**Background**

A maker of modular data centre switches needs a new supervisor module: the plug-in computer that programs the line cards and watches fans and supplies. Two sit side by side in a chassis, one active and one standing by. Either must be exchangeable while the switch runs.

**Goals**

- Front access: one console and two management RJ45 ports, two USB-A ports, a 50 ohm MCX clock input and six status lamps.
- 16 GB of exchangeable memory.
- Live exchange without breaking load current at the power contacts.
- One-handed exchange without tools: at most 50 N at the grip, at least 5 mm of driven withdrawal, self-locking when home, release under 15 N.
- Processor case below 95 °C.
- Vent area at least 55% open, no vent hole over 5 mm across.

**Constraints**

- 2,000 modules a year.
- Face 206 x 41 mm, in a mouth 210 mm wide and 40 mm deep that must be closed against radio leakage at both sides. Shut, nothing stands more than 10 mm proud.
- The guides' floor starts 31 mm behind the face; behind the mouth they take a body 198 x 42 mm. Ahead of that floor, 5 mm is free below the body.
- The right mouth wall is 5 mm thick and starts within 1 mm behind the seated face. Level with the body's underside it has a window, whose front edge is 6.1 mm behind the face. Either edge may take the plugging force.
- The backplane meets the module 293 mm behind the face: 44 columns of 12 signal contacts at 1.8 mm, two 3.2 mm guide pins, two power headers. Plugging takes up to 300 N, unplugging 150 N.
- Supply 12 V, 80 W. The processor (35 W) and chipset (6 W) are already chosen.
- Chassis fans draw air from front to rear; inlet up to 40 °C, rise 15 K.
- Mass at most 2.5 kg.
- The maker has sheet-metal, machining and electronics assembly shops, and suppliers for casting, stamping, extrusion, moulding, springs, coatings and circuit boards.

# The design

## What the slot and the hand ask for

Three demands shape the module: 300 N of plugging force from one hand, 80 W of heat in a body 42 mm high, and power contacts that may part only after the load is off.

- **Force.** 300 N against 50 N at the grip needs at least 6:1, with more for friction.
- **Air.** 80 W at 15 K needs 80 / (1.13 x 1005 x 15) = 4.7 l/s.
- **Current.** 80 W / 12 V = 6.7 A.

Heights count from the tray's underside, depths from the face.

## Choices that settle the layout

| Choice | Taken | Weighed | Why it loses |
|---|---|---|---|
| Plugging aid | Flat lever below the body, 163 mm from pivot to release tab | Upright lever at the face's edge | The 41 mm face leaves about 40 mm of arm: 300 x 12 / 40 = 90 N |
| | | Jackscrew, 0.8 mm pitch | Over six turns for 5 mm, and the chassis offers no thread |
| Body | Folded 1 mm tray and cover | Die casting | Thicker walls take height from the fins, and 2,000 a year hardly justifies a die this long |
| Memory | Two 8 GB modules, 18.75 mm high | Standard 31.25 mm modules | On their seats they reach 41.05 mm; the cover's underside is at 41 |
| Vents | Hexagons, 3.9 mm across flats at 4.93 mm pitch | Round holes, same width and pitch | 57% open before paint, against 63% |
| Processor cooling | Finned sink with foam dams beside it | The same sink without dams | Its fins fill only 29% of the section above the board, so most air would pass by |

The ports stand on the board, low in the face. The vents run above them across its full width.

## A lever in 5 mm of height

The lever is 2 mm hard 301 stainless. It turns on a riveted pivot under the right front corner, and its claw works about 12 mm from that pivot. The rear tooth hooks into the wall's window and draws the module home. The front tooth pushes on the wall's edge and drives it out.

- **Hand force, seating:** 300 x 12 / 163 = 22 N, plus an estimated 8 N from the kick spring and some friction.
- **Tooth:** at its root it is about 3.75 mm deep. 300 N acting 3.5 mm away gives 1,050 Nmm / 4.7 mm³ = 224 MPa, low for hard 301.
- **Withdrawal:** at 70 degrees the front tooth reaches 7.5 mm behind the face. With the wall's edge at most 1 mm behind it, the stroke is at least 6.5 mm.

A 2 mm S355 doubler carries the pivot and takes the force past the thin chin into the tray, through three M3 screws. Claw and hand together put 322 N on the pivot. The lever's mid-plane lies 2.8 mm below the doubler's, so the plate bends by 900 Nmm. Across the front screw holes 18.5 mm of width is left: 900 / 12.3 mm³ = 73 MPa from this bending.

## Staying shut, and letting go

An acetal tab rocks on a rivet at the lever's free end. Its hook snaps behind a 5 mm catch pin under the chin. The pin bears on the hook 1 mm to the side of the rivet, so an outward pull turns the hook further shut. Rocked by 15 degrees, the hook clears the pin's side by about 0.8 mm.

A long lever on one pivot can hang low at its end. Its bevelled nose gives 1.6 mm of lead and the pin's coned head 0.9 mm, so an end up to 2.5 mm low still climbs into place. When the tab is pressed, a bent wire spring throws the lever out, by an estimated 12 mm, so that fingers can get behind it.

## Air through the fins

The vents open about 1,990 mm², so 4.7 l/s enters at 2.4 m/s. The processor sink has 21 fins, 25 mm high and 80 mm long, with 2.5 mm gaps. Its top is at 39.6 mm, 1.4 mm below the cover. The wide dam has a window that leads air along the memory.

The fin sides total 0.084 m². At an assumed 30 W/m²K, 35 W needs 14 K. With 40 °C inlet, up to 15 K of air rise and 1 K across the pad, the case comes to about 70 °C. Four sprung shoulder screws pull this sink against a steel backplate. The 6 W chipset needs only two sprung push pins.

## Power that parts without load

The power contacts' crests lie at three depths. Earth makes first, 12 V 1.5 mm later, and a sense contact 1.8 mm after that. The hot-swap stage, which isn't in the model yet, must switch on only when sense has made. On withdrawal sense parts first; the stage must then switch off within 1.8 mm of travel, so that the 12 V contacts break no load. Six supply contacts share 6.7 A, about 1.1 A each.

## Closing the front

Each side of the mouth leaves 2 mm beside the face. A 3 mm D-section gasket on each ear is squeezed by 1 mm, and the paint is masked there. The cover's ramped tongues bear on the edge of the faceplate's upper flange, so no screw shows on the face.

## Pieces, materials and processes

At 2,000 a year, punched, cut and bent blanks need little dedicated tooling. The moulded pieces are small and simple.

| Pieces | Material | Process and what it asks |
|---|---|---|
| Tray, cover, hood | Galvanised DX51D, 1 mm | Turret punch and brake: one thickness, inside radius 1 mm, bend reliefs |
| Faceplate | DC01, 1 mm, zinc and paint | Turret punch, tapped collars, brake; 1.03 mm webs between vents |
| Lever; doubler; backplate | 301, 2 mm; S355, 2 mm; S235, 3 mm | Laser, then drilled or tapped; the lever also joggled and its nose ground |
| Pivot, stop pin, rivets | C10C | Turned; soft tails for riveting |
| Catch pin, cover posts | 11SMnPb30, zinc | Turned; the posts from hexagon bar |
| Heat sinks | 6063-T6 | Extruded, sawn, drilled; the processor's base faced flat |
| Release tab; light pipes | Acetal; polycarbonate | Moulded: even walls |
| Insulator, backplate film; dams | Flame-rated polycarbonate; polyurethane foam | Steel-rule die |
| Springs | Spring steel | Coiled or bent |
| Board | FR4, 2.4 mm, multilayer | Laminated, drilled, plated, reflowed |

Jacks, backplane connectors, chips, memory, gaskets, thermal pads, washers, screws and clinch hardware are bought.

## Order of assembly

1. Clinch standoffs and nuts into the tray; stick in the insulator.
2. Rivet the ejector to the doubler on the bench, then screw it to the tray.
3. Build the board with its connectors, backplate, sinks and memory. Lower it in, add the hood and drive the screws and cover posts.
4. Slide the faceplate over the jacks. Drive its four screws from below, then the catch pin.
5. Lower the cover, slide it 12 mm forward and drive six screws. Stick on the gaskets.

## Check against the brief

| Target | Verdict |
|---|---|
| Ports, clock input, six lamps | Ports and clock input met; six light pipes are fitted, but their LEDs have still to be placed on the board |
| 16 GB exchangeable memory | Capacity met by two 8 GB modules; to be tested once their lanes are routed |
| No load broken at the contacts | Contact order met: sense parts 1.8 mm before 12 V. The hot-swap stage must be designed and its switching tested |
| At most 50 N at the grip | To be tested: about 30 N before friction to seat. Unplugging is estimated at 16 N, and 29 N with dry, rough edges |
| Withdrawal 5 mm | Met: at least 6.5 mm |
| Self-locking, no tools, one hand | Self-locking and tool-free by the layout; one-handed use to be tested, as the spring's throw is an estimate |
| Release under 15 N | To be tested: estimated 5 N |
| Processor below 95 °C | To be tested: about 70 °C |
| Vents 55% open, holes up to 5 mm | Met: 63% before paint, 58% with 0.07 mm of it on the edges; 4.5 mm across corners |
| Face 206 x 41 mm | Met: 206 mm wide, and 41 mm high from 1 to 42 mm |
| Mouth closed at both sides | To be tested: gaskets squeezed by 1 mm cover 38 mm of the 41 mm height. If the other 3 mm leaks, it needs a contact strip of its own |
| 10 mm proud, 5 mm below | Met shut: 6.7 mm (7.0 mm with the tab pressed), and 4.1 mm. An open lever whose end hangs 2.5 mm low reaches 5.9 mm below until the catch pin lifts it. That is 0.9 mm too low and stays open: the pivot must hold the sag to 1.6 mm, or the buyer confirm more room |
| Body 198 x 42 mm; backplane at 293 mm | Met at nominal size: cover 198 x 42 mm, signal and guide faces at 293 mm, power receptacles ending at 288 mm; 5 x 8 + 4 = 44 columns of 12, two guide sockets, two power receptacles |
| Mass 2.5 kg | Met: 2.15 kg |
| 2,000 a year | Processes suit it; not costed |

Weak spots: the lever has only one pivot and relies on the catch pin to lift its end. The chipset sits in air the processor has warmed; at the same 30 W/m²K its case comes to about 73 °C, to be held against its maker's limit. The board's memory, processor-link and fabric lanes still have to be routed, and the chips' ball positions checked against their makers' data.

design.py (build123d, millimetres) builds the pieces and their assembly, and ends with product, the parts list, where each made piece names the folder of its shop programs. Its other words: bodies: what moves as one, the first standing still; joins: how the copies of a body hold; joints: a tree, each at 0 in the pose drawn; after: joints that move first; holds_by: the pair that keeps a setting, or hand, or load; stops: copies that meet at the end of a range; springs: their two ends; order: each copy with the way it comes from, and how far; show: about six seconds of the product at work; stands: false if it is held, hung or bolted down; mounted: what a wall, door or bench holds; bends: pressed aside as the other moves; part_of: the larger machine; yearly: how many are made in a year; spec: the ratings, loads, sizes and flows of such a product; tools: tool points with their payload. Part 1 of 2:

FILE: design.py
"""Hot-swap supervisor module of a modular switch. Heights count from the tray's underside."""
from math import cos, radians, sin, tan

from build123d import *


# Sled
T, R = 1, 1  # sheet and inside bend radius
WIDTH, HEIGHT, DEPTH = 198, 42, 280
LIFT = 4.1  # the ejector hangs so far below the faceplate's end of the sled; the slot's guides begin where the tray does
M3, CLEAR, CLINCH = 3, 3.4, 4.2
SINK_D, SINK_CONE = 5.9, 120  # countersinks for thin flat heads
RELIEF = 2

# Faceplate
FACE_W, FACE_R = 206, 0.5
BROW, CHIN, EAR, EAR_Z, CORNER = 24, 28, 38, 3.5, 4.5
BROW_NOTCH_X, BROW_NOTCH_D = 81, 3.2
VENT, VENT_PITCH, VENT_COUNT = 3.9, 4.93, 39
VENT_TOP = 37.2
VENT_RISE = VENT_PITCH * 3 ** 0.5 / 2
LAMP_Z, BIG_LAMP, SMALL_LAMP = 8.6, 3.2, 2
BIG_LAMPS, SMALL_LAMPS = [-98.6, -83.9], [-59.1 + 12.9 * k for k in range(4)]
CONSOLE_X, CONSOLE_W, TWIN_X, TWIN_W, PORT_PITCH = 8.5, 16, 38.9, 31, 13.97
JACK_Y, JACK_H, JACK_L, PORT_Z, DOG_BONE = -0.3, 13.1, 21, 14, 1.2
JACK_CUTS = [(CONSOLE_X, CONSOLE_W + 1.2), (TWIN_X, TWIN_W + 1.2)]
JACK_CUT_H, USB_CUT_W, CLOCK_HOLE = 14, 6.5, 5.8  # 0.4 or more round each jack, for the scatter of bends and board
USB_X, CLOCK_X = [64.3, 75.3], 87.9
GASKET_W, GASKET_H, GASKET_L, GASKET_Y = 9.5, 3, 38, 25.8
FACE_SCREWS = [(x, 36) for x in (-80, -32, 16, 64)]
LAP_X, LAP_Y, CHIN_LIP, COLLAR_H = (-94, 70.7), 41, 4, 1.1  # the chin laps the tray, and gives way to the doubler
JACK_POST, JACK_POST_X, JACK_POST_Y, JACK_LEG, JACK_LEG_Y = 3.25, 5.715, 10.9, 1.6, 13.95  # posts and shield legs of an RJ45 jack

# Tray
TRAY_W, TRAY_Y, TRAY_H = WIDTH - 2 * T - 0.4, 31, 17
TRAY_WALLS = [(TRAY_Y, 118), (140, 272)]
SIDE_SCREWS = [(60, 11), (255, 11)]  # y, z

# Cover
COVER_Y, TONGUE_Y = 29, 18
JOGGLE = 12  # shallow enough for the brake
TONGUES, STOP_TABS = [(-96, -80.5), (-59.5, 59.5), (80.5, 96)], [(-78.5, -61.5), (61.5, 78.5)]
POSTS = [(-60, 129), (93, 129)]
LIP_Z = 34.7
LIP_L, RETURN_W = 3, 4.6
WINDOWS = [(83 - 17.25 * k, 11) for k in range(4)] + [(-3.5 - 16.05 * k, 10) for k in range(6)]  # x, width
PROP, PROP_L, PROP_TAB_Y = (13.6, 284.5), 4, 289
SIDE_HOLE, SIDE_HOLE_D = (272, 29.5), 3.4

# Board and rear connectors
BOARD_Z, BOARD_T, BOARD_W, BOARD_Y, BOARD_END, BOARD_HOLE = 5, 2.4, 189, 3.1, 278.5, 3.2
DECK = BOARD_Z + BOARD_T
HOOD_X, HOOD_Y, HOOD_END, HOOD_TOP, HOOD_LOW, FOOT = (-33.3, 84.9), 261, 293, LIP_Z - PROP_L - 0.3, 1.7, 9.5
HOOD_SCREWS = [(HOOD_X[0] - 5, 269.5), (HOOD_X[1] + 5, 269.5)]
COLUMN, BLOCK_Y, BLOCK_TOP, BLOCK_LOW = 1.8, 260, 25.7, 4.2
ROWS = 12
SIGNAL_X = [51.5 - 8 * COLUMN * k for k in range(5)]
SHORT_X = SIGNAL_X[-1] - 6 * COLUMN
GUIDE_X, POWER_X, MODULE_W = [-26.1, 63.8], [72.9, 80], 7
PEG_D, PEG_Y, GUIDE_SCREW_Y, GUIDE_TAP = 1.5, 261.5, 273, 4.5
EARTH_Y, SUPPLY_Y, SENSE_Y = 286.8, 285.3, 283.5  # crests of the power blades: earth makes first, sense last
GUIDE_SCREWS = [(x, GUIDE_SCREW_Y) for x in GUIDE_X]
PEGS = [(x, PEG_Y) for x in [*SIGNAL_X, SHORT_X, *GUIDE_X, *POWER_X]]

# Inside
BOARD_SCREWS = [(80, 45), (5, 45), (-40, 45), (-88, 45), (18, 205), (-89, 269.5)]
FLASH_SCREW, FLASH_RISE, FLASH_PLUG = (-76, 205), 7, 29
STANDOFFS = [*BOARD_SCREWS, FLASH_SCREW, *HOOD_SCREWS, *POSTS]
CPU, CPU_SIZE, CPU_H = (28, 100), 37.5, 3
CHIPSET, CHIPSET_SIZE, CHIPSET_H = (58, 198), 27, 2.2
FILM_T, PLATE_T = 0.25, 3
FIN, FIN_PITCH, SINK_BASE, SINK_EAR = 1.2, 3.7, 4, 9
CPU_SINK, CHIPSET_SINK = (21, 25, 80), (10, 16, 40)  # fins, their height, length
CPU_BOLTS, CHIPSET_BOLTS = [(x, y) for x in (-42, 42) for y in (-28, 28)], [(-22, -12), (22, 12)]
BOLT_HOLE, PIN_HOLE, SPRING_L = 4.3, 3.2, 10
CPU_PAD, CHIPSET_PAD, LID_INSET = 0.2, 0.5, 4
CPU_SEAT, CHIPSET_SEAT = DECK + CPU_H + CPU_PAD, DECK + CHIPSET_H + CHIPSET_PAD
DIMMS, DIMM_L, DIMM_H, DIMM_T, DIMM_SEAT, DIMM_NOTCH = [(-31, 125), (-41, 125)], 133.35, 18.75, 1.4, 2.4, 14.6
DIMM_KEY, DIMM_PEG, DIMM_PEGS = 5.575, 1.8, [(0, -68), (0, 68)]  # DDR4 to JEDEC MO-309
DAM_Y, DAM_T, DAM_GAP = 88, 10, 0.5
POST_AF, POST_L, POST_STUD, POST_TAP = 6, HEIGHT - T - DECK, 6.5, 7

# Ejector
LEVER_T, LEVER_Z, LEVER_DROP, LEVER_JOGGLE_X = 2, -1.8, 1, -33.5
LEVER_JOGGLE = 8  # shallow enough for the brake
LEVER_R, END_Z = 4 * LEVER_T, LEVER_Z - LEVER_DROP
LEVER_BACK, TOOTH_BACK = 16, 10.5
PIVOT, PIVOT_D, PIVOT_TAIL, SWING = Vector(97.5, 8.5), 6, 4.5, 70
STOP_PIN = PIVOT + Vector(10.5, TOOTH_BACK - PIVOT.Y + PIVOT_D / 2).rotate(Axis.Z, SWING)  # meets the rear tooth
DOUBLER_T, DOUBLER_SCREWS = 2, [(76, 36), (89, 36), (89, 50)]
TAB, TAB_SWING, TAB_Z, TAB_H, TAB_PLATE, TAB_TAIL = Vector(-65.2, -1.7), 15, -2.7, 3.3, 1.3, 2

# Latch, from the tab's rivet
CATCH, PIN_D, PIN_RELIEF, PIN_THREAD, PIN_KEY, PIN_SOCKET = Vector(-1, 13.5), 5, 0.9, 3, 2.5, 2
CATCH_PIN = TAB + CATCH
LATCH_SPRING, LATCH_SPRING_L = Vector(6.8, 2.2, END_Z + LEVER_T / 2), 6.5
TAB_WALL, TAB_NECK = -2.4, 5.5  # its faces that stop on the lever, shut and pressed
SKID, SKID_TIP, SKID_BEVEL = 28, 0.4, 20  # the lever's nose, which climbs the catch pin's head

# Kick spring: 8 N at the tab, and throws it out by 12
KICK_RIVETS, KICK_PIN, KICK_TAIL, KICK_WIRE, KICK_RAKE = [(77, 26), (89, 26)], 4, 3.2, 2, 7
KICK_R, KICK_SPAN = (KICK_PIN + KICK_WIRE) / 2 + 0.05, KICK_RIVETS[1][0] - KICK_RIVETS[0][0]
KICK_START = Vector(*KICK_RIVETS[0], LEVER_Z + LEVER_T / 2) - (KICK_R, 1)
KICK_LEG = (KICK_RIVETS[0][1] - KICK_R * (3 - 2 * cos(radians(KICK_RAKE))) - KICK_WIRE / 2 - LEVER_BACK) / sin(radians(KICK_RAKE))
KICK_PATH, KICK_TIP = [(1, -90), (KICK_SPAN, -180), (KICK_SPAN, KICK_RAKE), (KICK_LEG, -35)], 3  # straights, each with its bend

UP, BACK = (Align.CENTER, Align.CENTER, Align.MIN), (Align.CENTER, Align.MIN, Align.MIN)


def block(x, y, z, mode=Mode.ADD):
    """A box between limits, in the part that is being built."""
    with Locations((min(x), min(y), min(z))):
        Box(abs(x[1] - x[0]), abs(y[1] - y[0]), abs(z[1] - z[0]), align=Align.MIN, mode=mode)


def folded(axis, span, line, t=T, r=R):
    """A strip bent along a centre line, whose bends run along an axis over a span."""
    with BuildSketch() as section:
        with BuildLine():
            FilletPolyline(*line, radius=r + t / 2)
        trace(line_width=t)
    plane = {"x": Plane.YZ.offset(min(span)), "y": Plane.XZ.offset(-max(span)), "z": Plane.XY.offset(min(span))}[axis]
    return extrude(plane * section.sketch, abs(span[1] - span[0]), dir=plane.z_dir, mode=Mode.PRIVATE)


def rounded(corners):
    """A face from corners (x, y) or (x, y, radius)."""
    with BuildSketch() as face:
        Polygon(*[c[:2] for c in corners], align=None)
        for x, y, radius in (c for c in corners if len(c) == 3):
            fillet(face.vertices().sort_by_distance((x, y))[0], radius)
    return face.sketch


def turned(profile):
    """A round piece from its (radius, z) corners."""
    with BuildPart() as piece:
        with BuildSketch(Plane.XZ):
            Polygon(*profile, align=None)
        revolve(axis=Axis.Z)
    return piece.part


def stepped(z, *steps):
    """Profile of a pin from z upward, as (diameter, length) steps; a cone adds its upper diameter."""
    profile = [(0, z)]
    for d, length, *upper in steps:
        profile += [(d / 2, z), (min([d, *upper]) / 2, z + length)]
        z += length
    return [*dict.fromkeys(profile), (0, z)]


def countersink():
    CounterSinkHole(CLEAR / 2, SINK_D / 2, T, SINK_CONE)


def side_planes(x):
    """Places of the side screws on walls at +-x, facing outward."""
    return [Plane((s * x, y, z), z_dir=(s, 0, 0)).location for s in (-1, 1) for y, z in SIDE_SCREWS]


def vent_rows():
    return [[((k - (n - 1) / 2) * VENT_PITCH, VENT_TOP - row * VENT_RISE) for k in range(n)]
            for row, n in enumerate([VENT_COUNT, VENT_COUNT + 1] * 2)]


def dog_bones():
    return [(x + i * (w / 2 + 0.2), PORT_Z + j * (JACK_CUT_H / 2 + 0.1)) for x, w in JACK_CUTS for i in (-1, 1) for j in (-1, 1)]


def make_faceplate():
    m, side, flat = T / 2, FACE_W / 2, FACE_W / 2 - T - FACE_R
    with BuildPart() as face:
        add(folded("z", (EAR_Z, HEIGHT), [(m - side, EAR), (m - side, m), (side - m, m), (side - m, EAR)], r=FACE_R))
        block((-flat, flat), (0, T), (HEIGHT - T - FACE_R, HEIGHT), Mode.SUBTRACT)
        add(folded("x", (T - flat, flat - T), [(CHIN, T + m), (m, T + m), (m, HEIGHT - m), (BROW, HEIGHT - m)], r=FACE_R))
        for depth, z in [(BROW, HEIGHT - T), (CHIN, T)]:  # behind the reliefs the flanges close up to the ears
            block((1.2 - side, side - 1.2), (CORNER, depth), (z, z + T))
        block((-side, T - side), (CORNER + 3, EAR), (T + m, EAR_Z))
        block(LAP_X, (CHIN, LAP_Y), (T, 2 * T))
        block((LAP_X[1], side), (CHIN_LIP, CHIN), (T, 2 * T), Mode.SUBTRACT)
        with BuildSketch(Plane.XZ):
            *full, half = vent_rows()
            with Locations(*half):  # the lowest row ends square
                RegularPolygon(VENT / 2, 6, major_radius=False, rotation=30)
            split(bisect_by=Plane.XZ.offset(VENT / 2 * tan(radians(30)) - half[0][1]), keep=Keep.BOTTOM)
            with Locations(*sum(full, [])):
                RegularPolygon(VENT / 2, 6, major_radius=False, rotation=30)
            for x, w in JACK_CUTS + [(x, USB_CUT_W) for x in USB_X]:
                with Locations((x, PORT_Z)):
                    Rectangle(w, JACK_CUT_H)
            for d, places in [(DOG_BONE, dog_bones()), (CLOCK_HOLE, [(CLOCK_X, PORT_Z)]),
                              (BIG_LAMP, [(x, LAMP_Z) for x in BIG_LAMPS]), (SMALL_LAMP, [(x, LAMP_Z) for x in SMALL_LAMPS])]:
                with Locations(*places):
                    Circle(d / 2)
        extrude(amount=-T, mode=Mode.SUBTRACT)
        with Locations(*[(s * BROW_NOTCH_X, BROW + 0.7, HEIGHT) for s in (-1, 1)]):
            Hole(BROW_NOTCH_D / 2, T)
        with Locations(Pos(CATCH_PIN) * Pos(0, 0, 2 * T)):
            Hole(CLINCH / 2, T)
        with Locations(*[(*p, 2 * T) for p in FACE_SCREWS]):  # tapped collars
            Cylinder((M3 + T) / 2, COLLAR_H, align=UP)
            Hole(M3 / 2, 2 * T)
    return face.part


def make_tray():
    side = (TRAY_W - T) / 2
    with BuildPart() as tray:
        block((3 - TRAY_W / 2, TRAY_W / 2 - 3), (TRAY_Y, DEPTH), (0, T))
        for span in TRAY_WALLS:
            add(folded("y", span, [(-side, TRAY_H), (-side, T / 2), (side, T / 2), (side, TRAY_H)]))
        for span in [(a + RELIEF, b - RELIEF) for a, b in [(TRAY_WALLS[0][1], TRAY_WALLS[1][0]), (TRAY_WALLS[1][1], DEPTH + RELIEF)]]:
            block((-TRAY_W / 2, TRAY_W / 2), span, (0, T))
        with Locations(*side_planes(TRAY_W / 2), *[Pos(*p, T) for p in STANDOFFS]):
            Hole(CLINCH / 2, T)
        with Locations(*[Pos(p) * Rot(180, 0, 0) for p in FACE_SCREWS + DOUBLER_SCREWS]):
            countersink()
    return tray.part


def make_cover():
    m, side, top, end = T / 2, (WIDTH - T) / 2, HEIGHT - T / 2, DEPTH - T - R
    with BuildPart() as cover:
        add(folded("x", (-WIDTH / 2, WIDTH / 2), [(end - RELIEF, top), (DEPTH - m, top), (DEPTH - m, LIP_Z - m), (DEPTH + LIP_L, LIP_Z - m)]))
        add(folded("y", (COVER_Y, end - RELIEF), [(-side, 0), (-side, top), (side, top), (side, 0)]))
        for s in (-1, 1):
            block((s * (side - 2.5), s * WIDTH), (end - RELIEF, end), (HEIGHT - T, HEIGHT), Mode.SUBTRACT)
            add(folded("z", (1.2, LIP_Z - 1.4), [(s * side, end - RELIEF), (s * side, DEPTH - m), (s * (WIDTH / 2 - RETURN_W), DEPTH - m)]))
        with BuildSketch(Plane.XY.offset(LIP_Z)):
            with Locations((PROP[0], DEPTH + LIP_L)):
                Trapezoid(20, PROP_TAB_Y - DEPTH - LIP_L, 65, align=(Align.CENTER, Align.MIN))
            fillet(vertices().group_by(Axis.Y)[-1], 2)
        extrude(amount=-T)
        for x, w in WINDOWS:
            block((x - w / 2, x + w / 2), (end - m, DEPTH), (LIP_Z + R + T + 0.1, HEIGHT), Mode.SUBTRACT)  # a sill stays above the lip
        knee = BROW + T / tan(radians(JOGGLE))
        for span in TONGUES:  # ramps that find their way under the faceplate and bear on its edge
            add(folded("x", span, [(COVER_Y, top), (knee, top), (TONGUE_Y, top - (knee - TONGUE_Y) * tan(radians(JOGGLE)))]))
        for span in STOP_TABS:
            add(folded("x", span, [(COVER_Y, top), (BROW + 1.3, top), (BROW + 1.3, HEIGHT - 6)]))
        with Locations(*[(*p, HEIGHT) for p in POSTS], *side_planes(WIDTH / 2)):
            countersink()
        with Locations((*PROP, LIP_Z)):
            Hole(CLINCH / 2, T)
        with Locations(Pos(0, *SIDE_HOLE) * Rot(0, 90, 0)):
            Hole(SIDE_HOLE_D / 2)
    return cover.part


def make_hood():
    left, right, top, foot = HOOD_X[0] + T / 2, HOOD_X[1] - T / 2, HOOD_TOP - T / 2, DECK + T / 2
    arch = lambda z: [(left, z), (left, top), (right, top), (right, z)]
    with BuildPart() as hood:
        add(folded("y", (HOOD_Y, BOARD_END - 0.5), [(HOOD_X[0] - FOOT, foot), *arch(foot), (HOOD_X[1] + FOOT, foot)]))
        add(folded("y", (BOARD_END - 0.5, BOARD_END + 1.5), arch(DECK + 3)))
        add(folded("y", (BOARD_END + 1.5, HOOD_END), arch(HOOD_LOW)))
        with Locations(*HOOD_SCREWS):
            Hole(CLEAR / 2)
    return hood.part


def make_gasket():
    with BuildPart() as gasket:
        with BuildSketch():
            Ellipse(GASKET_H, GASKET_W / 2)
            split(bisect_by=Plane.YZ)
        extrude(amount=GASKET_L)
    return gasket.part


def make_pipe(d):
    """Light pipe: crush ribs grip the hole, and its flange is shut in between the faceplate and the board's edge."""
    with BuildPart() as pipe:
        add(turned([(0, -1.6), (d / 2 + 0.95, -1.6), (d / 2 + 1, 0), (d / 2 + 0.045, 0), (d / 2 + 0.045, T), (d / 2 - 0.25, T + 0.2), (0, T + 0.2)]))
        with PolarLocations(0.7 * d, 4):
            Cylinder(0.2 * d + 0.08, 2 * T, align=UP, mode=Mode.SUBTRACT)  # flutes between the ribs
    return pipe.part


def make_big_pipe():
    return make_pipe(BIG_LAMP)


def make_small_pipe():
    return make_pipe(SMALL_LAMP)


def make_lever():
    """Its claw works on the slot's wall, 2 beside the ear, between its edge and a window 6.1 behind the face: stroke 7, 13 to 1."""
    u, seat, rest = LATCH_SPRING.X, LATCH_SPRING.Y + LATCH_SPRING_L, CATCH.Y - PIN_D / 2
    a, b = [Vector(x, TAB_NECK).rotate(Axis.Z, TAB_SWING) for x in (-6.1, -2)]
    end = [(10, LEVER_BACK - TAB.Y, 3), (8, SKID, 1), (2.8, SKID, 0.5), (1.9, rest, 0.3), (b.X, rest, 0.5), (b.X, b.Y, 0.3), (a.X, a.Y), (a.X, TAB_WALL, 0.8),
           (-5, TAB_WALL), (0.3, -2.2), (3.5, -1.3, 1), (3.5, seat, 0.5), (u - 0.7, seat), (u - 0.7, seat - 2), (u + 0.7, seat - 2), (u + 0.7, seat),
           (10.6, seat, 0.5), (10.6, -1.1, 1.5)]  # skid, both stops of the tab and the spring's peg
    arm = [(61.8, -2.8, 3), (68.7, -6.7, 3), (100.8, -6.7, 2), (100.8, -2.8, 1.2), (97, -1.2, 1.5), (98.8, 2.6, 1.5), (102.5, 5, 3), (103.5, 7.2, 1),
           (111, 5.85, 1.2), (110.2, TOOTH_BACK, 1.5), (106, TOOTH_BACK, 1), (100, LEVER_BACK, 4)]
    z, run = LEVER_Z + LEVER_T / 2, LEVER_DROP / tan(radians(LEVER_JOGGLE))
    with BuildPart() as lever:
        add(folded("y", (-10, 30), [(115, z), (LEVER_JOGGLE_X, z), (LEVER_JOGGLE_X - run, z - LEVER_DROP), (-80, z - LEVER_DROP)], LEVER_T, LEVER_R))
        with BuildSketch():
            add(rounded([(TAB.X + c[0], TAB.Y + c[1], *c[2:]) for c in end] + arm))
            with Locations(PIVOT):
                Circle(PIVOT_D / 2, mode=Mode.SUBTRACT)
            with Locations(TAB):
                Circle(TAB_TAIL / 2, mode=Mode.SUBTRACT)
        extrude(amount=5, both=True, mode=Mode.INTERSECT)
        split(bisect_by=Plane((0, TAB.Y + SKID, END_Z + LEVER_T - SKID_TIP)).rotated((SKID_BEVEL, 0, 0)))
    return lever.part


def make_release_tab():
    """Rocks on its rivet: a push on its right end swings the hook off the catch pin."""
    u, seat, z = LATCH_SPRING
    top, throat, bite = TAB_Z + TAB_H, CATCH.X - PIN_D / 2 - 0.2, CATCH.Y + PIN_D / 2 + 0.15
    hook = [(9.5, seat, 0.5), (4.5, seat), (2, 10.4, 1), (throat, 10.4, 2), (throat, bite, 2), (-0.1, bite), (-0.1, bite + 1),
            (-4, 21.5, 0.8), (-8, 21.5, 1.5), (-9.5, bite, 3)]
    with BuildPart() as tab:
        with BuildSketch(Plane.XY.offset(TAB_Z)):
            add(rounded([(-9.5, -3.5, 2.5), (9.5, -3.5, 2.5), *hook]))
        extrude(amount=TAB_H)
        fillet(edges().group_by(Axis.Z)[-1].filter_by(lambda e: e.center().Y < -2), 0.4)
        split(bisect_by=Plane((0, bite + 1.5, top)).rotated((-SKID_BEVEL, 0, 0)), keep=Keep.BOTTOM)  # leads under the chin
        with BuildSketch(Plane.XY.offset(TAB_Z)):  # room for the lever's end, and a core that keeps the walls even
            add(rounded([(-8.3, TAB_WALL, 1), (4.5, TAB_WALL, 0.5), (4.5, CATCH.Y), (throat, CATCH.Y), (throat, TAB_NECK), (-8.3, TAB_NECK, 0.5)]))
            with Locations((7, (seat - 3.5) / 2)):
                SlotOverall(3.1, 2.4, rotation=90)
        extrude(amount=TAB_H - TAB_PLATE, mode=Mode.SUBTRACT)
        block((u - 0.75, u + 0.75), (seat, seat + 1.4), (z - 0.75, z + 0.75))
        with Locations((0, 0, top)):
            CounterBoreHole(1.4, 1.85, 0.45)
    return tab.part


# Pins, the riveted ones as set: lowest z, then (diameter, length) upward
PIVOT_END = [(PIVOT_TAIL, DOUBLER_T), (6.2, 0.6)]
PIVOT_STEPS = (LEVER_Z - 1.5, (12, 1.5), (PIVOT_D - 0.08, T - LEVER_Z), *PIVOT_END)
STOP_STEPS = (LEVER_Z - 0.5, (PIVOT_D, T - LEVER_Z + 0.5), *PIVOT_END)
KICK_STEPS = (LEVER_Z - 1.05, (8, 1), (KICK_PIN, T - LEVER_Z + 0.05), (KICK_TAIL, DOUBLER_T), (4.4, 0.5))
RIVET_STEPS = (0, (3.4, 0.4), (2.6, 1), (TAB_TAIL, LEVER_T), (3, 0.6))
PIN_STEPS = (-LIFT, (11, 0.3), (11, 0.9, 7), (PIN_D, T + LIFT - 1.2))  # its cone and the skid lift a lever that is 2.5 low

def make_pivot():
    return turned(stepped(*PIVOT_STEPS))


def make_stop_pin():
    return turned(stepped(*STOP_STEPS))


def make_kick_rivet():
    return turned(stepped(*KICK_STEPS))


def make_tab_rivet():
    return turned(stepped(*RIVET_STEPS))


def make_catch_pin():
    """A shoulder screw, set with thread locker."""
    with BuildPart() as pin:
        add(turned(stepped(*PIN_STEPS, (2.3, PIN_RELIEF), (M3, PIN_THREAD - PIN_RELIEF - 0.3), (M3, 0.3, 2.4))))
        with BuildSketch(Plane.XY.offset(-LIFT)):
            RegularPolygon(PIN_KEY / 2, 6, major_radius=False)
        extrude(amount=PIN_SOCKET, mode=Mode.SUBTRACT)
        add(turned(stepped(-LIFT, (PIN_KEY, PIN_SOCKET + 0.5), (PIN_KEY, 0.75, 0))), mode=Mode.SUBTRACT)
    return pin.part


def make_doubler():
    """Carries the whole ejector, which is riveted to it on the bench, and leads the claw's force into the tray."""
    left, front, wall = LAP_X[1] + 0.3, CHIN_LIP + 0.2, TRAY_W / 2 - T - R - 0.3
    with BuildPart() as doubler:
        with BuildSketch():
            add(rounded([(left, front, 1), (FACE_W / 2, front, 2), (FACE_W / 2, CHIN, 2), (wall, CHIN, 1), (wall, 55, 2), (left, 55, 2)]))
        extrude(amount=DOUBLER_T)
        for d, places in [(PIVOT_TAIL, [PIVOT, STOP_PIN]), (KICK_TAIL, KICK_RIVETS), (M3, DOUBLER_SCREWS), (CLINCH + 0.8, BOARD_SCREWS[:1])]:
            with Locations(*places):
                Hole(d / 2)
    return doubler.part


def make_kick_spring():
    """Its eye lies round two rivets, and its leg presses on the back of the shut lever."""
    with BuildPart() as spring:
        with BuildLine():
            end, way = Vector(0, 0), Vector(0, 1)
            for length, angle in KICK_PATH:
                bend = JernArc(Line(end, end + way * length) @ 1, way, KICK_R, angle)
                end, way = bend @ 1, bend % 1
            Line(end, end + way * KICK_TIP)
        with BuildSketch(Plane.XZ):
            Circle(KICK_WIRE / 2)
        sweep()
    return spring.part


def make_spring(outer, wire, length):
    with BuildPart() as spring:
        Cylinder(outer / 2, length, align=UP)
        Hole(outer / 2 - wire)
    return spring.part


LATCH_COIL, SINK_COIL, PIN_COIL = (3.2, 0.35, LATCH_SPRING_L), (6, 0.7, SPRING_L), (4.5, 0.45, SPRING_L)  # outer, wire, fitted length


def make_latch_spring():
    return make_spring(*LATCH_COIL)


def make_sink_spring():
    return make_spring(*SINK_COIL)


def make_pin_spring():
    return make_spring(*PIN_COIL)


def make_post():
    with BuildPart() as post:
        with BuildSketch():
            RegularPolygon(POST_AF / 2, 6, major_radius=False)
        extrude(amount=POST_L)
        add(turned([(0, -POST_STUD), (1.1, -POST_STUD), (M3 / 2, 0.4 - POST_STUD), (M3 / 2, -1.1), (1.15, -1.1), (1.15, 0), (0, 0)]))
        with Locations((0, 0, POST_L)):
            Hole(M3 / 2, POST_TAP)
            Hole(1.25, POST_TAP + 2)
    return post.part


def around(centre, offsets):
    return [(centre[0] + x, centre[1] + y) for x, y in offsets]


def jack_posts(ports):
    return [(s * (ports[-1] + JACK_POST_X), JACK_POST_Y) for s in (-1, 1)]


def jack_legs(width):
    return [(s * (width / 2 - 0.25), JACK_LEG_Y) for s in (-1, 1)]


PORTS = [-PORT_PITCH / 2, PORT_PITCH / 2]
BOARD_HOLES = [(BOARD_HOLE, STANDOFFS + GUIDE_SCREWS), (BOLT_HOLE, around(CPU, CPU_BOLTS)), (PIN_HOLE, around(CHIPSET, CHIPSET_BOLTS)), (PEG_D, PEGS),
               (JACK_POST, around((CONSOLE_X, JACK_Y), jack_posts([0])) + around((TWIN_X, JACK_Y), jack_posts(PORTS))),
               (JACK_LEG, around((CONSOLE_X, JACK_Y), jack_legs(CONSOLE_W)) + around((TWIN_X, JACK_Y), jack_legs(TWIN_W))),
               (DIMM_PEG, [p for socket in DIMMS for p in around(socket, DIMM_PEGS)])]
EDGE, (_, EAR_Y) = BOARD_W / 2, POSTS[1]
BOARD_OUTLINE = [(-101.3, BOARD_Y, 1), (EDGE, BOARD_Y, 1), (EDGE, EAR_Y - 10, 2), (EDGE + 2.8, EAR_Y - 5, 2), (EDGE + 2.8, EAR_Y + 5, 2), (EDGE, EAR_Y + 10, 2),
                 (EDGE, BOARD_END, 1), (-EDGE, BOARD_END, 1), (-EDGE, 20, 2), (-101.3, 20, 1)]


def make_board():
    with BuildPart() as board:
        with BuildSketch():
            add(rounded(BOARD_OUTLINE))
            for d, places in BOARD_HOLES:
                with Locations(*places):
                    Circle(d / 2, mode=Mode.SUBTRACT)
        extrude(amount=BOARD_T)
    return board.part


def make_insulator():
    with BuildPart() as film:
        with BuildSketch():
            with Locations((0, 160)):
                RectangleRounded(172, 206, 3)
            with Locations(*STANDOFFS):
                Circle(4, mode=Mode.SUBTRACT)
        extrude(amount=FILM_T)
    return film.part


def make_frame(thickness, margin, hole):
    """The backplate's outline, with a window for the processor's vias."""
    x, y = CPU_BOLTS[-1]
    with BuildPart() as frame:
        with BuildSketch():
            RectangleRounded(2 * (x + margin), 2 * (y + margin), margin)
            RectangleRounded(2 * (x - margin - 14), 2 * (y - margin), 3, mode=Mode.SUBTRACT)
            with Locations(*CPU_BOLTS):
                Circle(hole / 2, mode=Mode.SUBTRACT)
        extrude(amount=thickness)
    return frame.part


def make_backplate():
    return make_frame(PLATE_T, 6, M3)


def make_backplate_film():
    return make_frame(FILM_T, 7, 5)


def fin_span(count):
    return (count - 1) * FIN_PITCH + FIN


def sink_section(count, height, stock=0):
    """Base with an ear on each side and stock for facing it, and fins that run with the air."""
    with BuildSketch() as section:
        with Locations((0, -stock)):
            Rectangle(fin_span(count) + 2 * SINK_EAR, SINK_BASE + stock, align=(Align.CENTER, Align.MIN))
        with GridLocations(FIN_PITCH, 0, count, 1):
            Rectangle(FIN, SINK_BASE + height, align=(Align.CENTER, Align.MIN))
    return section.sketch


def make_sink(count, height, length, bolts, hole):
    with BuildPart() as sink:
        with BuildSketch(Plane.XZ):
            add(sink_section(count, height))
        extrude(amount=length / 2, both=True)
        with Locations(*bolts):
            Hole(hole / 2)
    return sink.part


def make_cpu_sink():
    return make_sink(*CPU_SINK, CPU_BOLTS, BOLT_HOLE)


def make_chipset_sink():
    return make_sink(*CHIPSET_SINK, CHIPSET_BOLTS, PIN_HOLE)


def make_dam(side, step):
    """Foam that hangs from the cover and shuts the way from a wall to the fins; step is its lower edge beside the sink."""
    wall, fins = side * (TRAY_W / 2 - T - DAM_GAP), CPU[0] + side * (fin_span(CPU_SINK[0]) / 2 + DAM_GAP)
    low, ear = DECK + 2 * DAM_GAP, CPU_SEAT + SINK_BASE + DAM_GAP
    corners = [(fins, ear), (fins, HEIGHT - T), (wall, HEIGHT - T), (wall, low), (step[0][0], low), *step, (step[-1][0], ear)]
    with BuildPart() as dam:
        with BuildSketch():
            add(rounded([(*c, 1) for c in dict.fromkeys(corners[::-side])]))
        extrude(amount=DAM_T)
    return dam.part


def make_wide_dam():
    """Its window leads air along the memory modules."""
    top = DECK + DIMM_SEAT + DIMM_H + DAM_GAP
    return make_dam(-1, [(DIMMS[1][0] - 4, top), (DIMMS[0][0] + 4, top)])


def make_narrow_dam():
    return make_dam(1, [(CPU[0] + fin_span(CPU_SINK[0]) / 2 + SINK_EAR + DAM_GAP, CPU_SEAT + SINK_BASE + DAM_GAP)])


# Bought parts

def make_chip(size, height):
    with BuildPart() as chip:
        Box(size, size, height - 1, align=UP)
        Box(size - LID_INSET, size - LID_INSET, height, align=UP)
    return chip.part


def make_pad(size, thickness):
    return Box(size - LID_INSET, size - LID_INSET, thickness, align=UP)


SILL = 2.4  # floor of an RJ45 port above the board
PORT_CATCH, PORT_STOP = 1.3, 9.7  # a latched plug lies between these depths, IEC 60603-7
JACK_LAMPS = [x + s * 5.2 for x in PORTS for s in (-1, 1)]


def make_jack(width, ports, lamps=()):
    """Shielded RJ45 to IEC 60603-7, latch up."""
    with BuildPart() as jack:  # its leads and the sprung tabs that earth it to the faceplate are left out
        Box(width, JACK_L, JACK_H, align=BACK)
        with Locations(*[(*p, -3) for p in jack_posts(ports)]):
            Cylinder(JACK_POST / 2 - 0.08, 3, align=UP)
        for x in ports:
            for w, front, top in [(11.9, 0, 6.85), (6.3, 0, 8.4), (4.1, 0, 10.2), (6.3, PORT_CATCH, 10.2)]:
                block((x - w / 2, x + w / 2), (front, PORT_STOP), (SILL, SILL + top), Mode.SUBTRACT)
        for x in lamps:
            block((x - 1.5, x + 1.5), (0, 2), (JACK_H - 2.6, JACK_H - 0.3), Mode.SUBTRACT)
    return jack.part


def make_jack_contacts():
    with BuildPart() as contacts:
        block((-4, 4), (PORT_STOP - 1, PORT_STOP), (0, 2.8))
        with BuildSketch(Plane.YZ):
            Polygon((3, 0), (4.5, 0), (PORT_STOP - 1, 2.4), (PORT_STOP - 1, 2.8), align=None)
        wire = extrude(amount=0.22, both=True, mode=Mode.PRIVATE)
        with GridLocations(1.02, 0, 8, 1):
            add(wire)
    return contacts.part


def make_usb():
    """Upright USB 2.0 A socket: opening 5.12 x 12.5."""
    with BuildPart() as usb:  # its leads and earth tabs are left out
        Box(5.7, 19, JACK_H, align=BACK)
        block((-2.56, 2.56), (0, 9), (0.3, 12.8), Mode.SUBTRACT)
        block((-2.06, -0.22), (0.5, 9), (1, 12.1))
    return usb.part


def make_clock_jack():
    """Right-angle MCX jack, 50 ohm."""
    with BuildPart() as jack:  # its legs, which end 1.4 above the doubler, and its earth spring are left out
        block((-3.5, 3.5), (BOARD_Y, 10), (0, 10))
        with Locations(Pos(0, BOARD_Y, PORT_Z - DECK) * Rot(90, 0, 0)):
            add(turned([(0, 0), (2.5, 0), (2.5, 5.1), (2.3, 5.3), (1.95, 5.3), (1.73, 5), (1.73, 1.2), (0.9, 1.2), (0.9, 3.6), (0.3, 3.6), (0.3, 1.2), (0, 1.2)]))
    return jack.part


def rear_body(width, end):
    """A press-fit housing that stands on the board and hangs over its edge, with its locating peg."""
    block((-width / 2, width / 2), (BLOCK_Y, end), (DECK, BLOCK_TOP))
    block((-width / 2, width / 2), (BOARD_END + 0.5, end), (BLOCK_LOW, DECK))
    with Locations((0, PEG_Y, BOARD_Z + 0.2)):  # the compliant pins beside it are left out
        Cylinder(PEG_D / 2 + 0.045, BOARD_T, align=UP)


def make_signal_block(columns):
    with BuildPart() as housing:
        rear_body(columns * COLUMN - 0.1, HOOD_END)
        with BuildSketch(Plane.XZ.offset(-HOOD_END)):
            with Locations(*[((k - (columns - 1) / 2) * COLUMN, (BLOCK_TOP + BLOCK_LOW) / 2 + 0.25 * (-1) ** k) for k in range(columns)]):
                with GridLocations(0, 1.68, 1, ROWS):
                    Rectangle(0.6, 1.25)
        extrude(amount=3, mode=Mode.SUBTRACT)
    return housing.part


def make_guide():
    with BuildPart() as guide:
        rear_body(MODULE_W, HOOD_END)
        with BuildSketch():
            Polygon((-2.9, HOOD_END), (-2, HOOD_END - 5), (2, HOOD_END - 5), (2.9, HOOD_END), align=None)
        extrude(amount=BLOCK_TOP, mode=Mode.SUBTRACT)
        with Locations(Pos(0, HOOD_END - 5, 14.4) * Rot(-90, 0, 0)):
            CounterSinkHole(1.7, 1.95, 18)
        with Locations((0, GUIDE_SCREW_Y, DECK)):
            Cylinder(M3 / 2, GUIDE_TAP, align=UP, mode=Mode.SUBTRACT)
    return guide.part


POWER_Z = [6.2 + 4.7 * k for k in range(4)]
BLADES = [Pos(0, 0, z + 2.35) * Rot(0, a, 0) for z in POWER_Z for a in (0, 180)]  # from below: one senses, three carry 12 V, four earth


def make_power_block():
    with BuildPart() as housing:
        rear_body(MODULE_W, DEPTH + 1)
        block((-1.2, 1.2), (DEPTH, 288), (BLOCK_LOW, 22.6))
        for z in POWER_Z:
            block((-2, 2), (DEPTH, 288), (z - 1.2, z + 1.2))
            for x in (-1, 1):
                block((x - 0.5, x + 0.5), (286, 288), (z - 0.6, z + 0.6), Mode.SUBTRACT)
    return housing.part


def make_power_contact(crest):
    with BuildPart() as contact:
        with BuildSketch():
            Polygon((1.2, DEPTH + 1), (1.7, DEPTH + 1), (2.9, crest), (1.7, crest + 1.2), (1.2, crest + 1.2), align=None)
        extrude(amount=0.9, both=True)
    return contact.part


def make_dimm_socket():
    end = DIMM_L / 2
    with BuildPart() as socket:
        Box(6.5, DIMM_L + 9, 5.5, align=UP)
        for s in (-1, 1):
            block((-3.25, 3.25), (s * (end - 2), s * (end + 4.5)), (0, 19))
        block((-DIMM_T / 2, DIMM_T / 2), (-end, end), (DIMM_SEAT, 20), Mode.SUBTRACT)
        block((-DIMM_T / 2, DIMM_T / 2), (DIMM_KEY - 0.7, DIMM_KEY + 0.7), (DIMM_SEAT, 5.5))
        with Locations(*[(*p, -2) for p in DIMM_PEGS]):
            Cylinder(DIMM_PEG / 2 - 0.05, 2, align=UP)
        with Locations(*[Pos(0, s * (end + 0.8), DIMM_SEAT + DIMM_NOTCH) * Rot(0, 90, 0) for s in (-1, 1)]):
            Cylinder(1.45, DIMM_T)  # the latches' noses
    return socket.part


def make_dimm():
    with BuildPart() as dimm:
        Box(DIMM_T, DIMM_L, DIMM_H, align=UP)
        block((-DIMM_T, DIMM_T), (DIMM_KEY - 0.75, DIMM_KEY + 0.75), (0, 3.85), Mode.SUBTRACT)
        with Locations(*[Pos(0, s * (DIMM_L / 2 + 0.8), DIMM_NOTCH) * Rot(0, 90, 0) for s in (-1, 1)]):
            Hole(1.5)
        with Locations((0, 0, 5.5)):
            with GridLocations(0, 13.5, 1, 9):
                Box(DIMM_T + 2.4, 9, 11, align=UP)
    return dimm.part


def make_flash():
    with BuildPart() as flash:
        block((-13.3, 13.3), (-4, 32.9), (FLASH_RISE, FLASH_RISE + 1))
        block((-6, 6), (6, 24), (FLASH_RISE + 1, FLASH_RISE + 2.2))
        block((-6.4, 6.4), (FLASH_PLUG - 2.6, FLASH_PLUG + 2.6), (0, FLASH_RISE))
        Hole(BOARD_HOLE / 2)
    return flash.part


def make_flat_screw(length):
    with BuildPart() as screw:
        add(turned([(0, -length), (1.2, -length), (M3 / 2, 0.3 - length), (M3 / 2, -1.5 / tan(radians(SINK_CONE / 2))), (SINK_D / 2, 0), (0, 0)]))
        with BuildSketch():
            RegularPolygon(0.75, 6, major_radius=False)
        extrude(amount=-0.8, mode=Mode.SUBTRACT)  # the recess stays within the head; its lobes are left out
    return screw.part


def make_pan_screw(length):
    """ISO 7045 M3."""
    with BuildPart() as screw:
        add(turned([(0, -length), (1.15, -length), (M3 / 2, 0.36 - length), (M3 / 2, 0), (2.8, 0), (2.8, 1.08), (1.6, 2.4), (0, 2.4)]))
        with Locations(Pos(0, 0, 2.4), Pos(0, 0, 2.4) * Rot(0, 0, 90)):
            Box(3, 0.7, 3, mode=Mode.SUBTRACT)
    return screw.part


SHOULDER = CPU_SEAT + SINK_BASE + SPRING_L - (BOARD_Z - FILM_T)
PIN_GRIP = CHIPSET_SEAT + SINK_BASE + SPRING_L - BOARD_Z


def make_shoulder_screw():
    with BuildPart() as screw:
        add(turned(stepped(-PLATE_T, (M3, PLATE_T), (4, SHOULDER), (7, 3))))
        with BuildSketch(Plane.XY.offset(SHOULDER + 3)):
            RegularPolygon(1.25, 6, major_radius=False)
        extrude(amount=-2, mode=Mode.SUBTRACT)
    return screw.part


def make_push_pin():
    return turned([(0, -2.5), (1, -2.5), (2.1, 0), (1.5, 0), (1.5, PIN_GRIP), (3, PIN_GRIP), (3, PIN_GRIP + 1.5), (0, PIN_GRIP + 1.5)])


def make_clinch_nut():
    return turned([(M3 / 2, -0.9), (CLINCH / 2, -0.9), (CLINCH / 2, 0), (3.15, 0), (3.15, 1.5), (M3 / 2, 1.5)])


def make_tube(outer, bore, length):
    return make_spring(outer, (outer - bore) / 2, length)


def at(place, z=0):
    return Pos(*tuple(place)[:2], z + LIFT)


if __name__ == "__main__":
    sled, flip, forward = at((0, 0)), Rot(180, 0, 0), Rot(90, 0, 0)
    standoff, board_screw, flat_screw = make_tube(CLINCH, M3, BOARD_Z), make_pan_screw(6), make_flat_screw(4)
    gasket, nut, post, usb, contacts = make_gasket(), make_clinch_nut(), make_post(), make_usb(), make_jack_contacts()
    big_pipe, small_pipe, lamp = make_big_pipe(), make_small_pipe(), Box(3, 2, 2.3, align=BACK)
    signal, guide, power, kick_rivet = make_signal_block(8), make_guide(), make_power_block(), make_kick_rivet()
    earth, supply, sense = map(make_power_contact, (EARTH_Y, SUPPLY_Y, SENSE_Y))
    socket, dimm, bolt, push_pin = make_dimm_socket(), make_dimm(), make_shoulder_screw(), make_push_pin()
    sink_spring, pin_spring = make_sink_spring(), make_pin_spring()
    assembly = Compound(children=[
        sled * make_tray(),  # Tray-1
        sled * make_faceplate(),  # Faceplate-1
        sled * make_cover(),  # Cover-1
        at((0, DAM_Y)) * forward * make_wide_dam(),  # Wide air dam-1
        at((0, DAM_Y)) * forward * make_narrow_dam(),  # Narrow air dam-1
        sled * make_hood(),  # Hood-1
        *[at((s * FACE_W / 2, GASKET_Y), EAR_Z) * Rot(0, 0, 90 - 90 * s) * gasket for s in (-1, 1)],  # Gasket
        *[at((x, T), LAMP_Z) * forward * big_pipe for x in BIG_LAMPS],  # Large light pipe
        *[at((x, T), LAMP_Z) * forward * small_pipe for x in SMALL_LAMPS],  # Small light pipe
        sled * make_lever(),  # Lever-1
        at(PIVOT) * make_pivot(),  # Pivot-1
        at(PIVOT, LEVER_Z + LEVER_T) * make_tube(11, 6.4, T - LEVER_Z - LEVER_T),  # Wave washer-1
        at(TAB) * make_release_tab(),  # Release tab-1
        at(TAB, TAB_Z + TAB_H) * flip * make_tab_rivet(),  # Tab rivet-1
        at(TAB + LATCH_SPRING, LATCH_SPRING.Z) * Rot(-90, 0, 0) * make_latch_spring(),  # Latch spring-1
        at(CATCH_PIN) * make_catch_pin(),  # Catch pin-1
        at(CATCH_PIN, T) * make_tube(CLINCH, M3, PIN_THREAD),  # Catch standoff-1
        at(STOP_PIN) * make_stop_pin(),  # Stop pin-1
        at((0, 0), T) * make_doubler(),  # Doubler-1
        at(KICK_START, KICK_START.Z) * make_kick_spring(),  # Kick spring-1
        *[at(p) * kick_rivet for p in KICK_RIVETS],  # Kick rivet
        *[at(p, LEVER_Z + LEVER_T) * make_tube(9, 4.3, 0.8) for p in KICK_RIVETS],  # Kick washer
        *[sled * p * flip * nut for p in side_planes(TRAY_W / 2 - T)],  # Side nut
        at((0, 0), T) * make_insulator(),  # Insulator-1
        *[at(p) * standoff for p in STANDOFFS],  # Standoff
        at(PROP, LIP_Z) * flip * make_tube(CLINCH, M3, PROP_L),  # Rear standoff-1
        at((0, 0), BOARD_Z) * make_board(),  # Board-1
        *[at(p, DECK) * post for p in POSTS],  # Cover post
        at((CONSOLE_X, JACK_Y), DECK) * make_jack(CONSOLE_W, [0]),  # Console jack-1
        at((CONSOLE_X, JACK_Y), DECK + SILL) * contacts,  # Console contacts-1
        at((TWIN_X, JACK_Y), DECK) * make_jack(TWIN_W, PORTS, JACK_LAMPS),  # Management jack-1
        *[at((TWIN_X + x, JACK_Y), DECK + SILL) * contacts for x in PORTS],  # Management contacts

        *[at((TWIN_X + x, JACK_Y), DECK + JACK_H - 2.6) * lamp for x in JACK_LAMPS],  # Link lamp
        *[at((x, 0.3), DECK) * usb for x in USB_X],  # USB socket
        at((CLOCK_X, 0), DECK) * make_clock_jack(),  # Clock jack-1
        *[at((x, 0)) * signal for x in SIGNAL_X],  # Signal block
        at((SHORT_X, 0)) * make_signal_block(4),  # Short signal block-1
        *[at((x, 0)) * guide for x in GUIDE_X],  # Guide socket
        *[at(p, BOARD_Z) * flip * board_screw for p in GUIDE_SCREWS],  # Guide screw
        *[at((x, 0)) * power for x in POWER_X],  # Power block
        *[at((x, 0)) * p * earth for x in POWER_X for p in BLADES[4:]],  # Earth contact
        *[at((x, 0)) * p * supply for x in POWER_X for p in BLADES[1:4]],  # Supply contact
        *[at((x, 0)) * BLADES[0] * sense for x in POWER_X],  # Sense contact
        at(CPU, DECK) * make_chip(CPU_SIZE, CPU_H),  # Processor-1
        at(CPU, DECK + CPU_H) * make_pad(CPU_SIZE, CPU_PAD),  # Processor thermal pad-1
        at(CPU, CPU_SEAT) * make_cpu_sink(),  # Processor heat sink-1
        at(CPU, BOARD_Z - FILM_T) * make_backplate_film(),  # Backplate film-1
        at(CPU, BOARD_Z - FILM_T - PLATE_T) * make_backplate(),  # Backplate-1
        *[at(p, BOARD_Z - FILM_T) * bolt for p in around(CPU, CPU_BOLTS)],  # Shoulder screw
        *[at(p, CPU_SEAT + SINK_BASE) * sink_spring for p in around(CPU, CPU_BOLTS)],  # Sink spring
        at(CHIPSET, DECK) * make_chip(CHIPSET_SIZE, CHIPSET_H),  # Chipset-1
        at(CHIPSET, DECK + CHIPSET_H) * make_pad(CHIPSET_SIZE, CHIPSET_PAD),  # Chipset thermal pad-1
        at(CHIPSET, CHIPSET_SEAT) * make_chipset_sink(),  # Chipset heat sink-1
        *[at(p, BOARD_Z) * push_pin for p in around(CHIPSET, CHIPSET_BOLTS)],  # Push pin
        *[at(p, CHIPSET_SEAT + SINK_BASE) * pin_spring for p in around(CHIPSET, CHIPSET_BOLTS)],  # Pin spring
        *[at(p, DECK) * socket for p in DIMMS],  # Memory socket
        *[at(p, DECK + DIMM_SEAT) * dimm for p in DIMMS],  # Memory module
        at(FLASH_SCREW, DECK) * make_flash(),  # Flash module-1
        at(FLASH_SCREW, DECK) * make_tube(6, BOARD_HOLE, FLASH_RISE),  # Flash spacer-1
        at(FLASH_SCREW, DECK + FLASH_RISE + 1) * make_pan_screw(14),  # Flash screw-1
        *[at(p, DECK) * board_screw for p in BOARD_SCREWS],  # Board screw
        *[at(p, DECK + T) * make_pan_screw(8) for p in HOOD_SCREWS],  # Hood screw
        *[at(p) * flip * flat_screw for p in FACE_SCREWS],  # Face screw
        *[at(p) * flip * flat_screw for p in DOUBLER_SCREWS],  # Doubler screw
        *[p * flat_screw for p in [at(p, HEIGHT) for p in POSTS] + [sled * p for p in side_planes(WIDTH / 2)]],  # Cover screw
    ])


def copies(name, count):
    return [f"{name}-{k + 1}" for k in range(count)]


def made(folder, material, finish, **more):
    return {"folder": folder, "material": material, "finish": finish, **more}


def bought(name, material, finish, grams, **more):
    return {"bought": name, "material": material, "finish": finish, "grams": grams, **more}


def male(top, bottom):
    return [{"male": True, "d": M3, "pitch": 0.5, "from": [0, 0, top], "to": [0, 0, bottom]}]


def female(mouth, depth):
    return [{"male": False, "d": M3, "pitch": 0.5, "from": mouth, "to": [*mouth[:2], mouth[2] + depth]}]


def point(place, z=0):
    return list(at(place, z).position)


GALVANISED, ZINC, GREY = "galvanised steel DX51D", "zinc steel", "#8b8e90 plastic"
CONSOLE, TWIN = "shielded RJ45 jack with earth tabs", "twin shielded RJ45 jack with magnetics, lamps and earth tabs"
POWER = "backplane power receptacle 12 V 2 x 10 A, three mating levels, press-fit"
FLAT = bought("thin flat head screw M3x4, class 10.9, 120 deg, T6 recess, nylon patch", "steel", ZINC, 0.3, threads=male(-0.9, -4))
FRONT = ["Console jack-1", "Management jack-1", *copies("USB socket", 2), "Clock jack-1"]
REAR = [*copies("Signal block", 5), "Short signal block-1", *copies("Guide socket", 2), *copies("Power block", 2)]
DAMS = ["Wide air dam-1", "Narrow air dam-1"]
PINS = ["Pivot-1", "Stop pin-1", *copies("Kick rivet", 2)]
PIPES = copies("Large light pipe", 2) + copies("Small light pipe", 4)
ABOVE, BELOW = {"from": [0, 0, 1], "travel": 50}, {"from": [0, 0, -1], "travel": 15}

product = {
    "name": "Supervisor module for a modular switch",
    "yearly": 2000,
    "pieces": {
        "Tray": made("tray", GALVANISED, ZINC),
        "Faceplate": made("faceplate", "steel DC01", "#8f9294 paint", threads=[t for p in FACE_SCREWS for t in female([*p, T], T + COLLAR_H)]),
        "Cover": made("cover", GALVANISED, ZINC),
        "Hood": made("hood", GALVANISED, ZINC),
        "Wide air dam": made("wide_dam", "foam", "black foam"),  # both dams are flame-retardant polyurethane
        "Narrow air dam": made("narrow_dam", "foam", "black foam"),
        "Large light pipe": made("big_pipe", "PC", "clear"),
        "Small light pipe": made("small_pipe", "PC", "clear"),
        "Lever": made("lever", "stainless spring steel 301", "stainless steel"),
        "Pivot": made("pivot", "cold-heading steel C10C", ZINC, set=True),
        "Release tab": made("release_tab", "acetal (POM)", "black plastic"),
        "Tab rivet": made("tab_rivet", "cold-heading steel C10C", "blackened steel", set=True),
        "Latch spring": made("latch_spring", "spring steel", "steel"),
        "Catch pin": made("catch_pin", "free-cutting steel 11SMnPb30", ZINC, threads=male(T + PIN_THREAD, T + PIN_RELIEF)),
        "Kick spring": made("kick_spring", "spring steel", ZINC, flexible=True),
        "Kick rivet": made("kick_rivet", "cold-heading steel C10C", ZINC, set=True),
        "Stop pin": made("stop_pin", "cold-heading steel C10C", ZINC, set=True),
        "Doubler": made("doubler", "structural steel S355", ZINC),
        "Insulator": made("insulator", "PC V0", "black plastic"),
        "Board": made("board", "FR4", "#17406e plastic"),
        "Cover post": made("post", "free-cutting steel 11SMnPb30", ZINC, threads=male(-1.1, -POST_STUD) + female([0, 0, POST_L], -POST_TAP)),
        "Processor heat sink": made("cpu_sink", "aluminium 6063-T6", "aluminium"),
        "Chipset heat sink": made("chipset_sink", "aluminium 6063-T6", "aluminium"),
        "Backplate": made("backplate", "mild steel S235", ZINC),
        "Backplate film": made("backplate_film", "PC V0", "black plastic"),
        "Sink spring": made("sink_spring", "spring steel", "steel"),
        "Pin spring": made("pin_spring", "spring steel", "steel"),
        "Wave washer": bought("curved spring washer DIN 137 A6, free height 1.1, greased", "spring steel", "steel", 0.25, flexible=True),
        "Kick washer": {"bought": "ISO7089 M4"},
        "Gasket": bought("D-section EMI gasket 9.5 x 3 x 38, nickel-copper fabric over foam, conductive adhesive", "foam", "#45403b foam", 0.3),
        "Processor thermal pad": bought("phase-change thermal pad 0.2 thick, 5 W/mK", "silicone", "grey rubber", 0.6),
        "Chipset thermal pad": bought("thermal gap pad 0.5 thick, 3 W/mK", "silicone", "grey rubber", 0.8),
        "Standoff": {"bought": "STANDOFF M3x5"},
        "Rear standoff": {"bought": "STANDOFF M3x4"},
        "Catch standoff": {"bought": "STANDOFF M3x3"},
        "Side nut": {"bought": "CLINCH M3"},
        "Board screw": {"bought": "ISO7045 M3x6"},  # all pan screws have a nylon locking patch
        "Guide screw": {"bought": "ISO7045 M3x6"},
        "Hood screw": {"bought": "ISO7045 M3x8"},
        "Flash screw": {"bought": "ISO7045 M3x14"},
        "Face screw": FLAT,
        "Doubler screw": FLAT,
        "Cover screw": FLAT,
        "Shoulder screw": bought(f"heat sink shoulder screw M3, shoulder 4 x {SHOULDER:.2f}", "steel", ZINC, 3, threads=male(0, -PLATE_T)),
        "Push pin": bought(f"heat sink push pin 3 x {PIN_GRIP:.1f}", "PA6", "black plastic", 0.3, flexible=True),
        "Flash spacer": bought("solder-on spacer 6 x 3.2 x 7, tinned", "brass", "tin", 1.2),
        "Console jack": bought(CONSOLE, "brass", "nickel", 4, inside="black plastic"),
        "Console contacts": bought(CONSOLE, "phosphor bronze", "gold", 0.2),
        "Management jack": bought(TWIN, "brass", "nickel", 11, inside="black plastic"),
        "Management contacts": bought(TWIN, "phosphor bronze", "gold", 0.2),
        "Link lamp": bought(TWIN, "PC", "#1f5a36 plastic", 0.1),
        "USB socket": bought("upright USB 2.0 A socket 5 V 0.5 A with earth tabs", "brass", "nickel", 2, inside="black plastic"),
        "Clock jack": bought("right-angle MCX jack 50 ohm with panel earth spring, legs 3 long", "brass", "gold", 3),
        "Signal block": bought("backplane signal receptacle, 8 columns at 1.8, press-fit", "LCP", GREY, 12, inside="black plastic"),
        "Short signal block": bought("backplane signal receptacle, 4 columns at 1.8, press-fit", "LCP", GREY, 6, inside="black plastic"),
        "Guide socket": bought("backplane guide socket for a 3.2 pin, with peg and M3 insert", "LCP", GREY, 5,
                               threads=female([0, GUIDE_SCREW_Y, DECK], GUIDE_TAP)),
        "Power block": bought(POWER, "LCP", GREY, 7),
        **{f"{kind} contact": bought(POWER, "copper", "copper", grams) for kind, grams in [("Earth", 0.1), ("Supply", 0.1), ("Sense", 0.06)]},
        "Processor": bought("four-core x86 processor, BGA 37.5, 35 W", "silicon", "nickel", 14),
        "Chipset": bought("chipset, BGA 27, 6 W", "silicon", "black plastic", 4),
        "Memory socket": bought("DDR4 DIMM socket 288 pins with end latches", "LCP", "black plastic", 9),
        "Memory module": bought("very low profile ECC DIMM 8 GB 1.2 V 2 W", "FR4", "green plastic", 14),
        "Flash module": bought("embedded USB flash module 4 GB with its header", "FR4", "green plastic", 5),
    },
    "bodies": {"frame": ["Tray-1"], "lever": ["Lever-1", "Tab rivet-1", "Latch spring-1"], "release": ["Release tab-1"]},
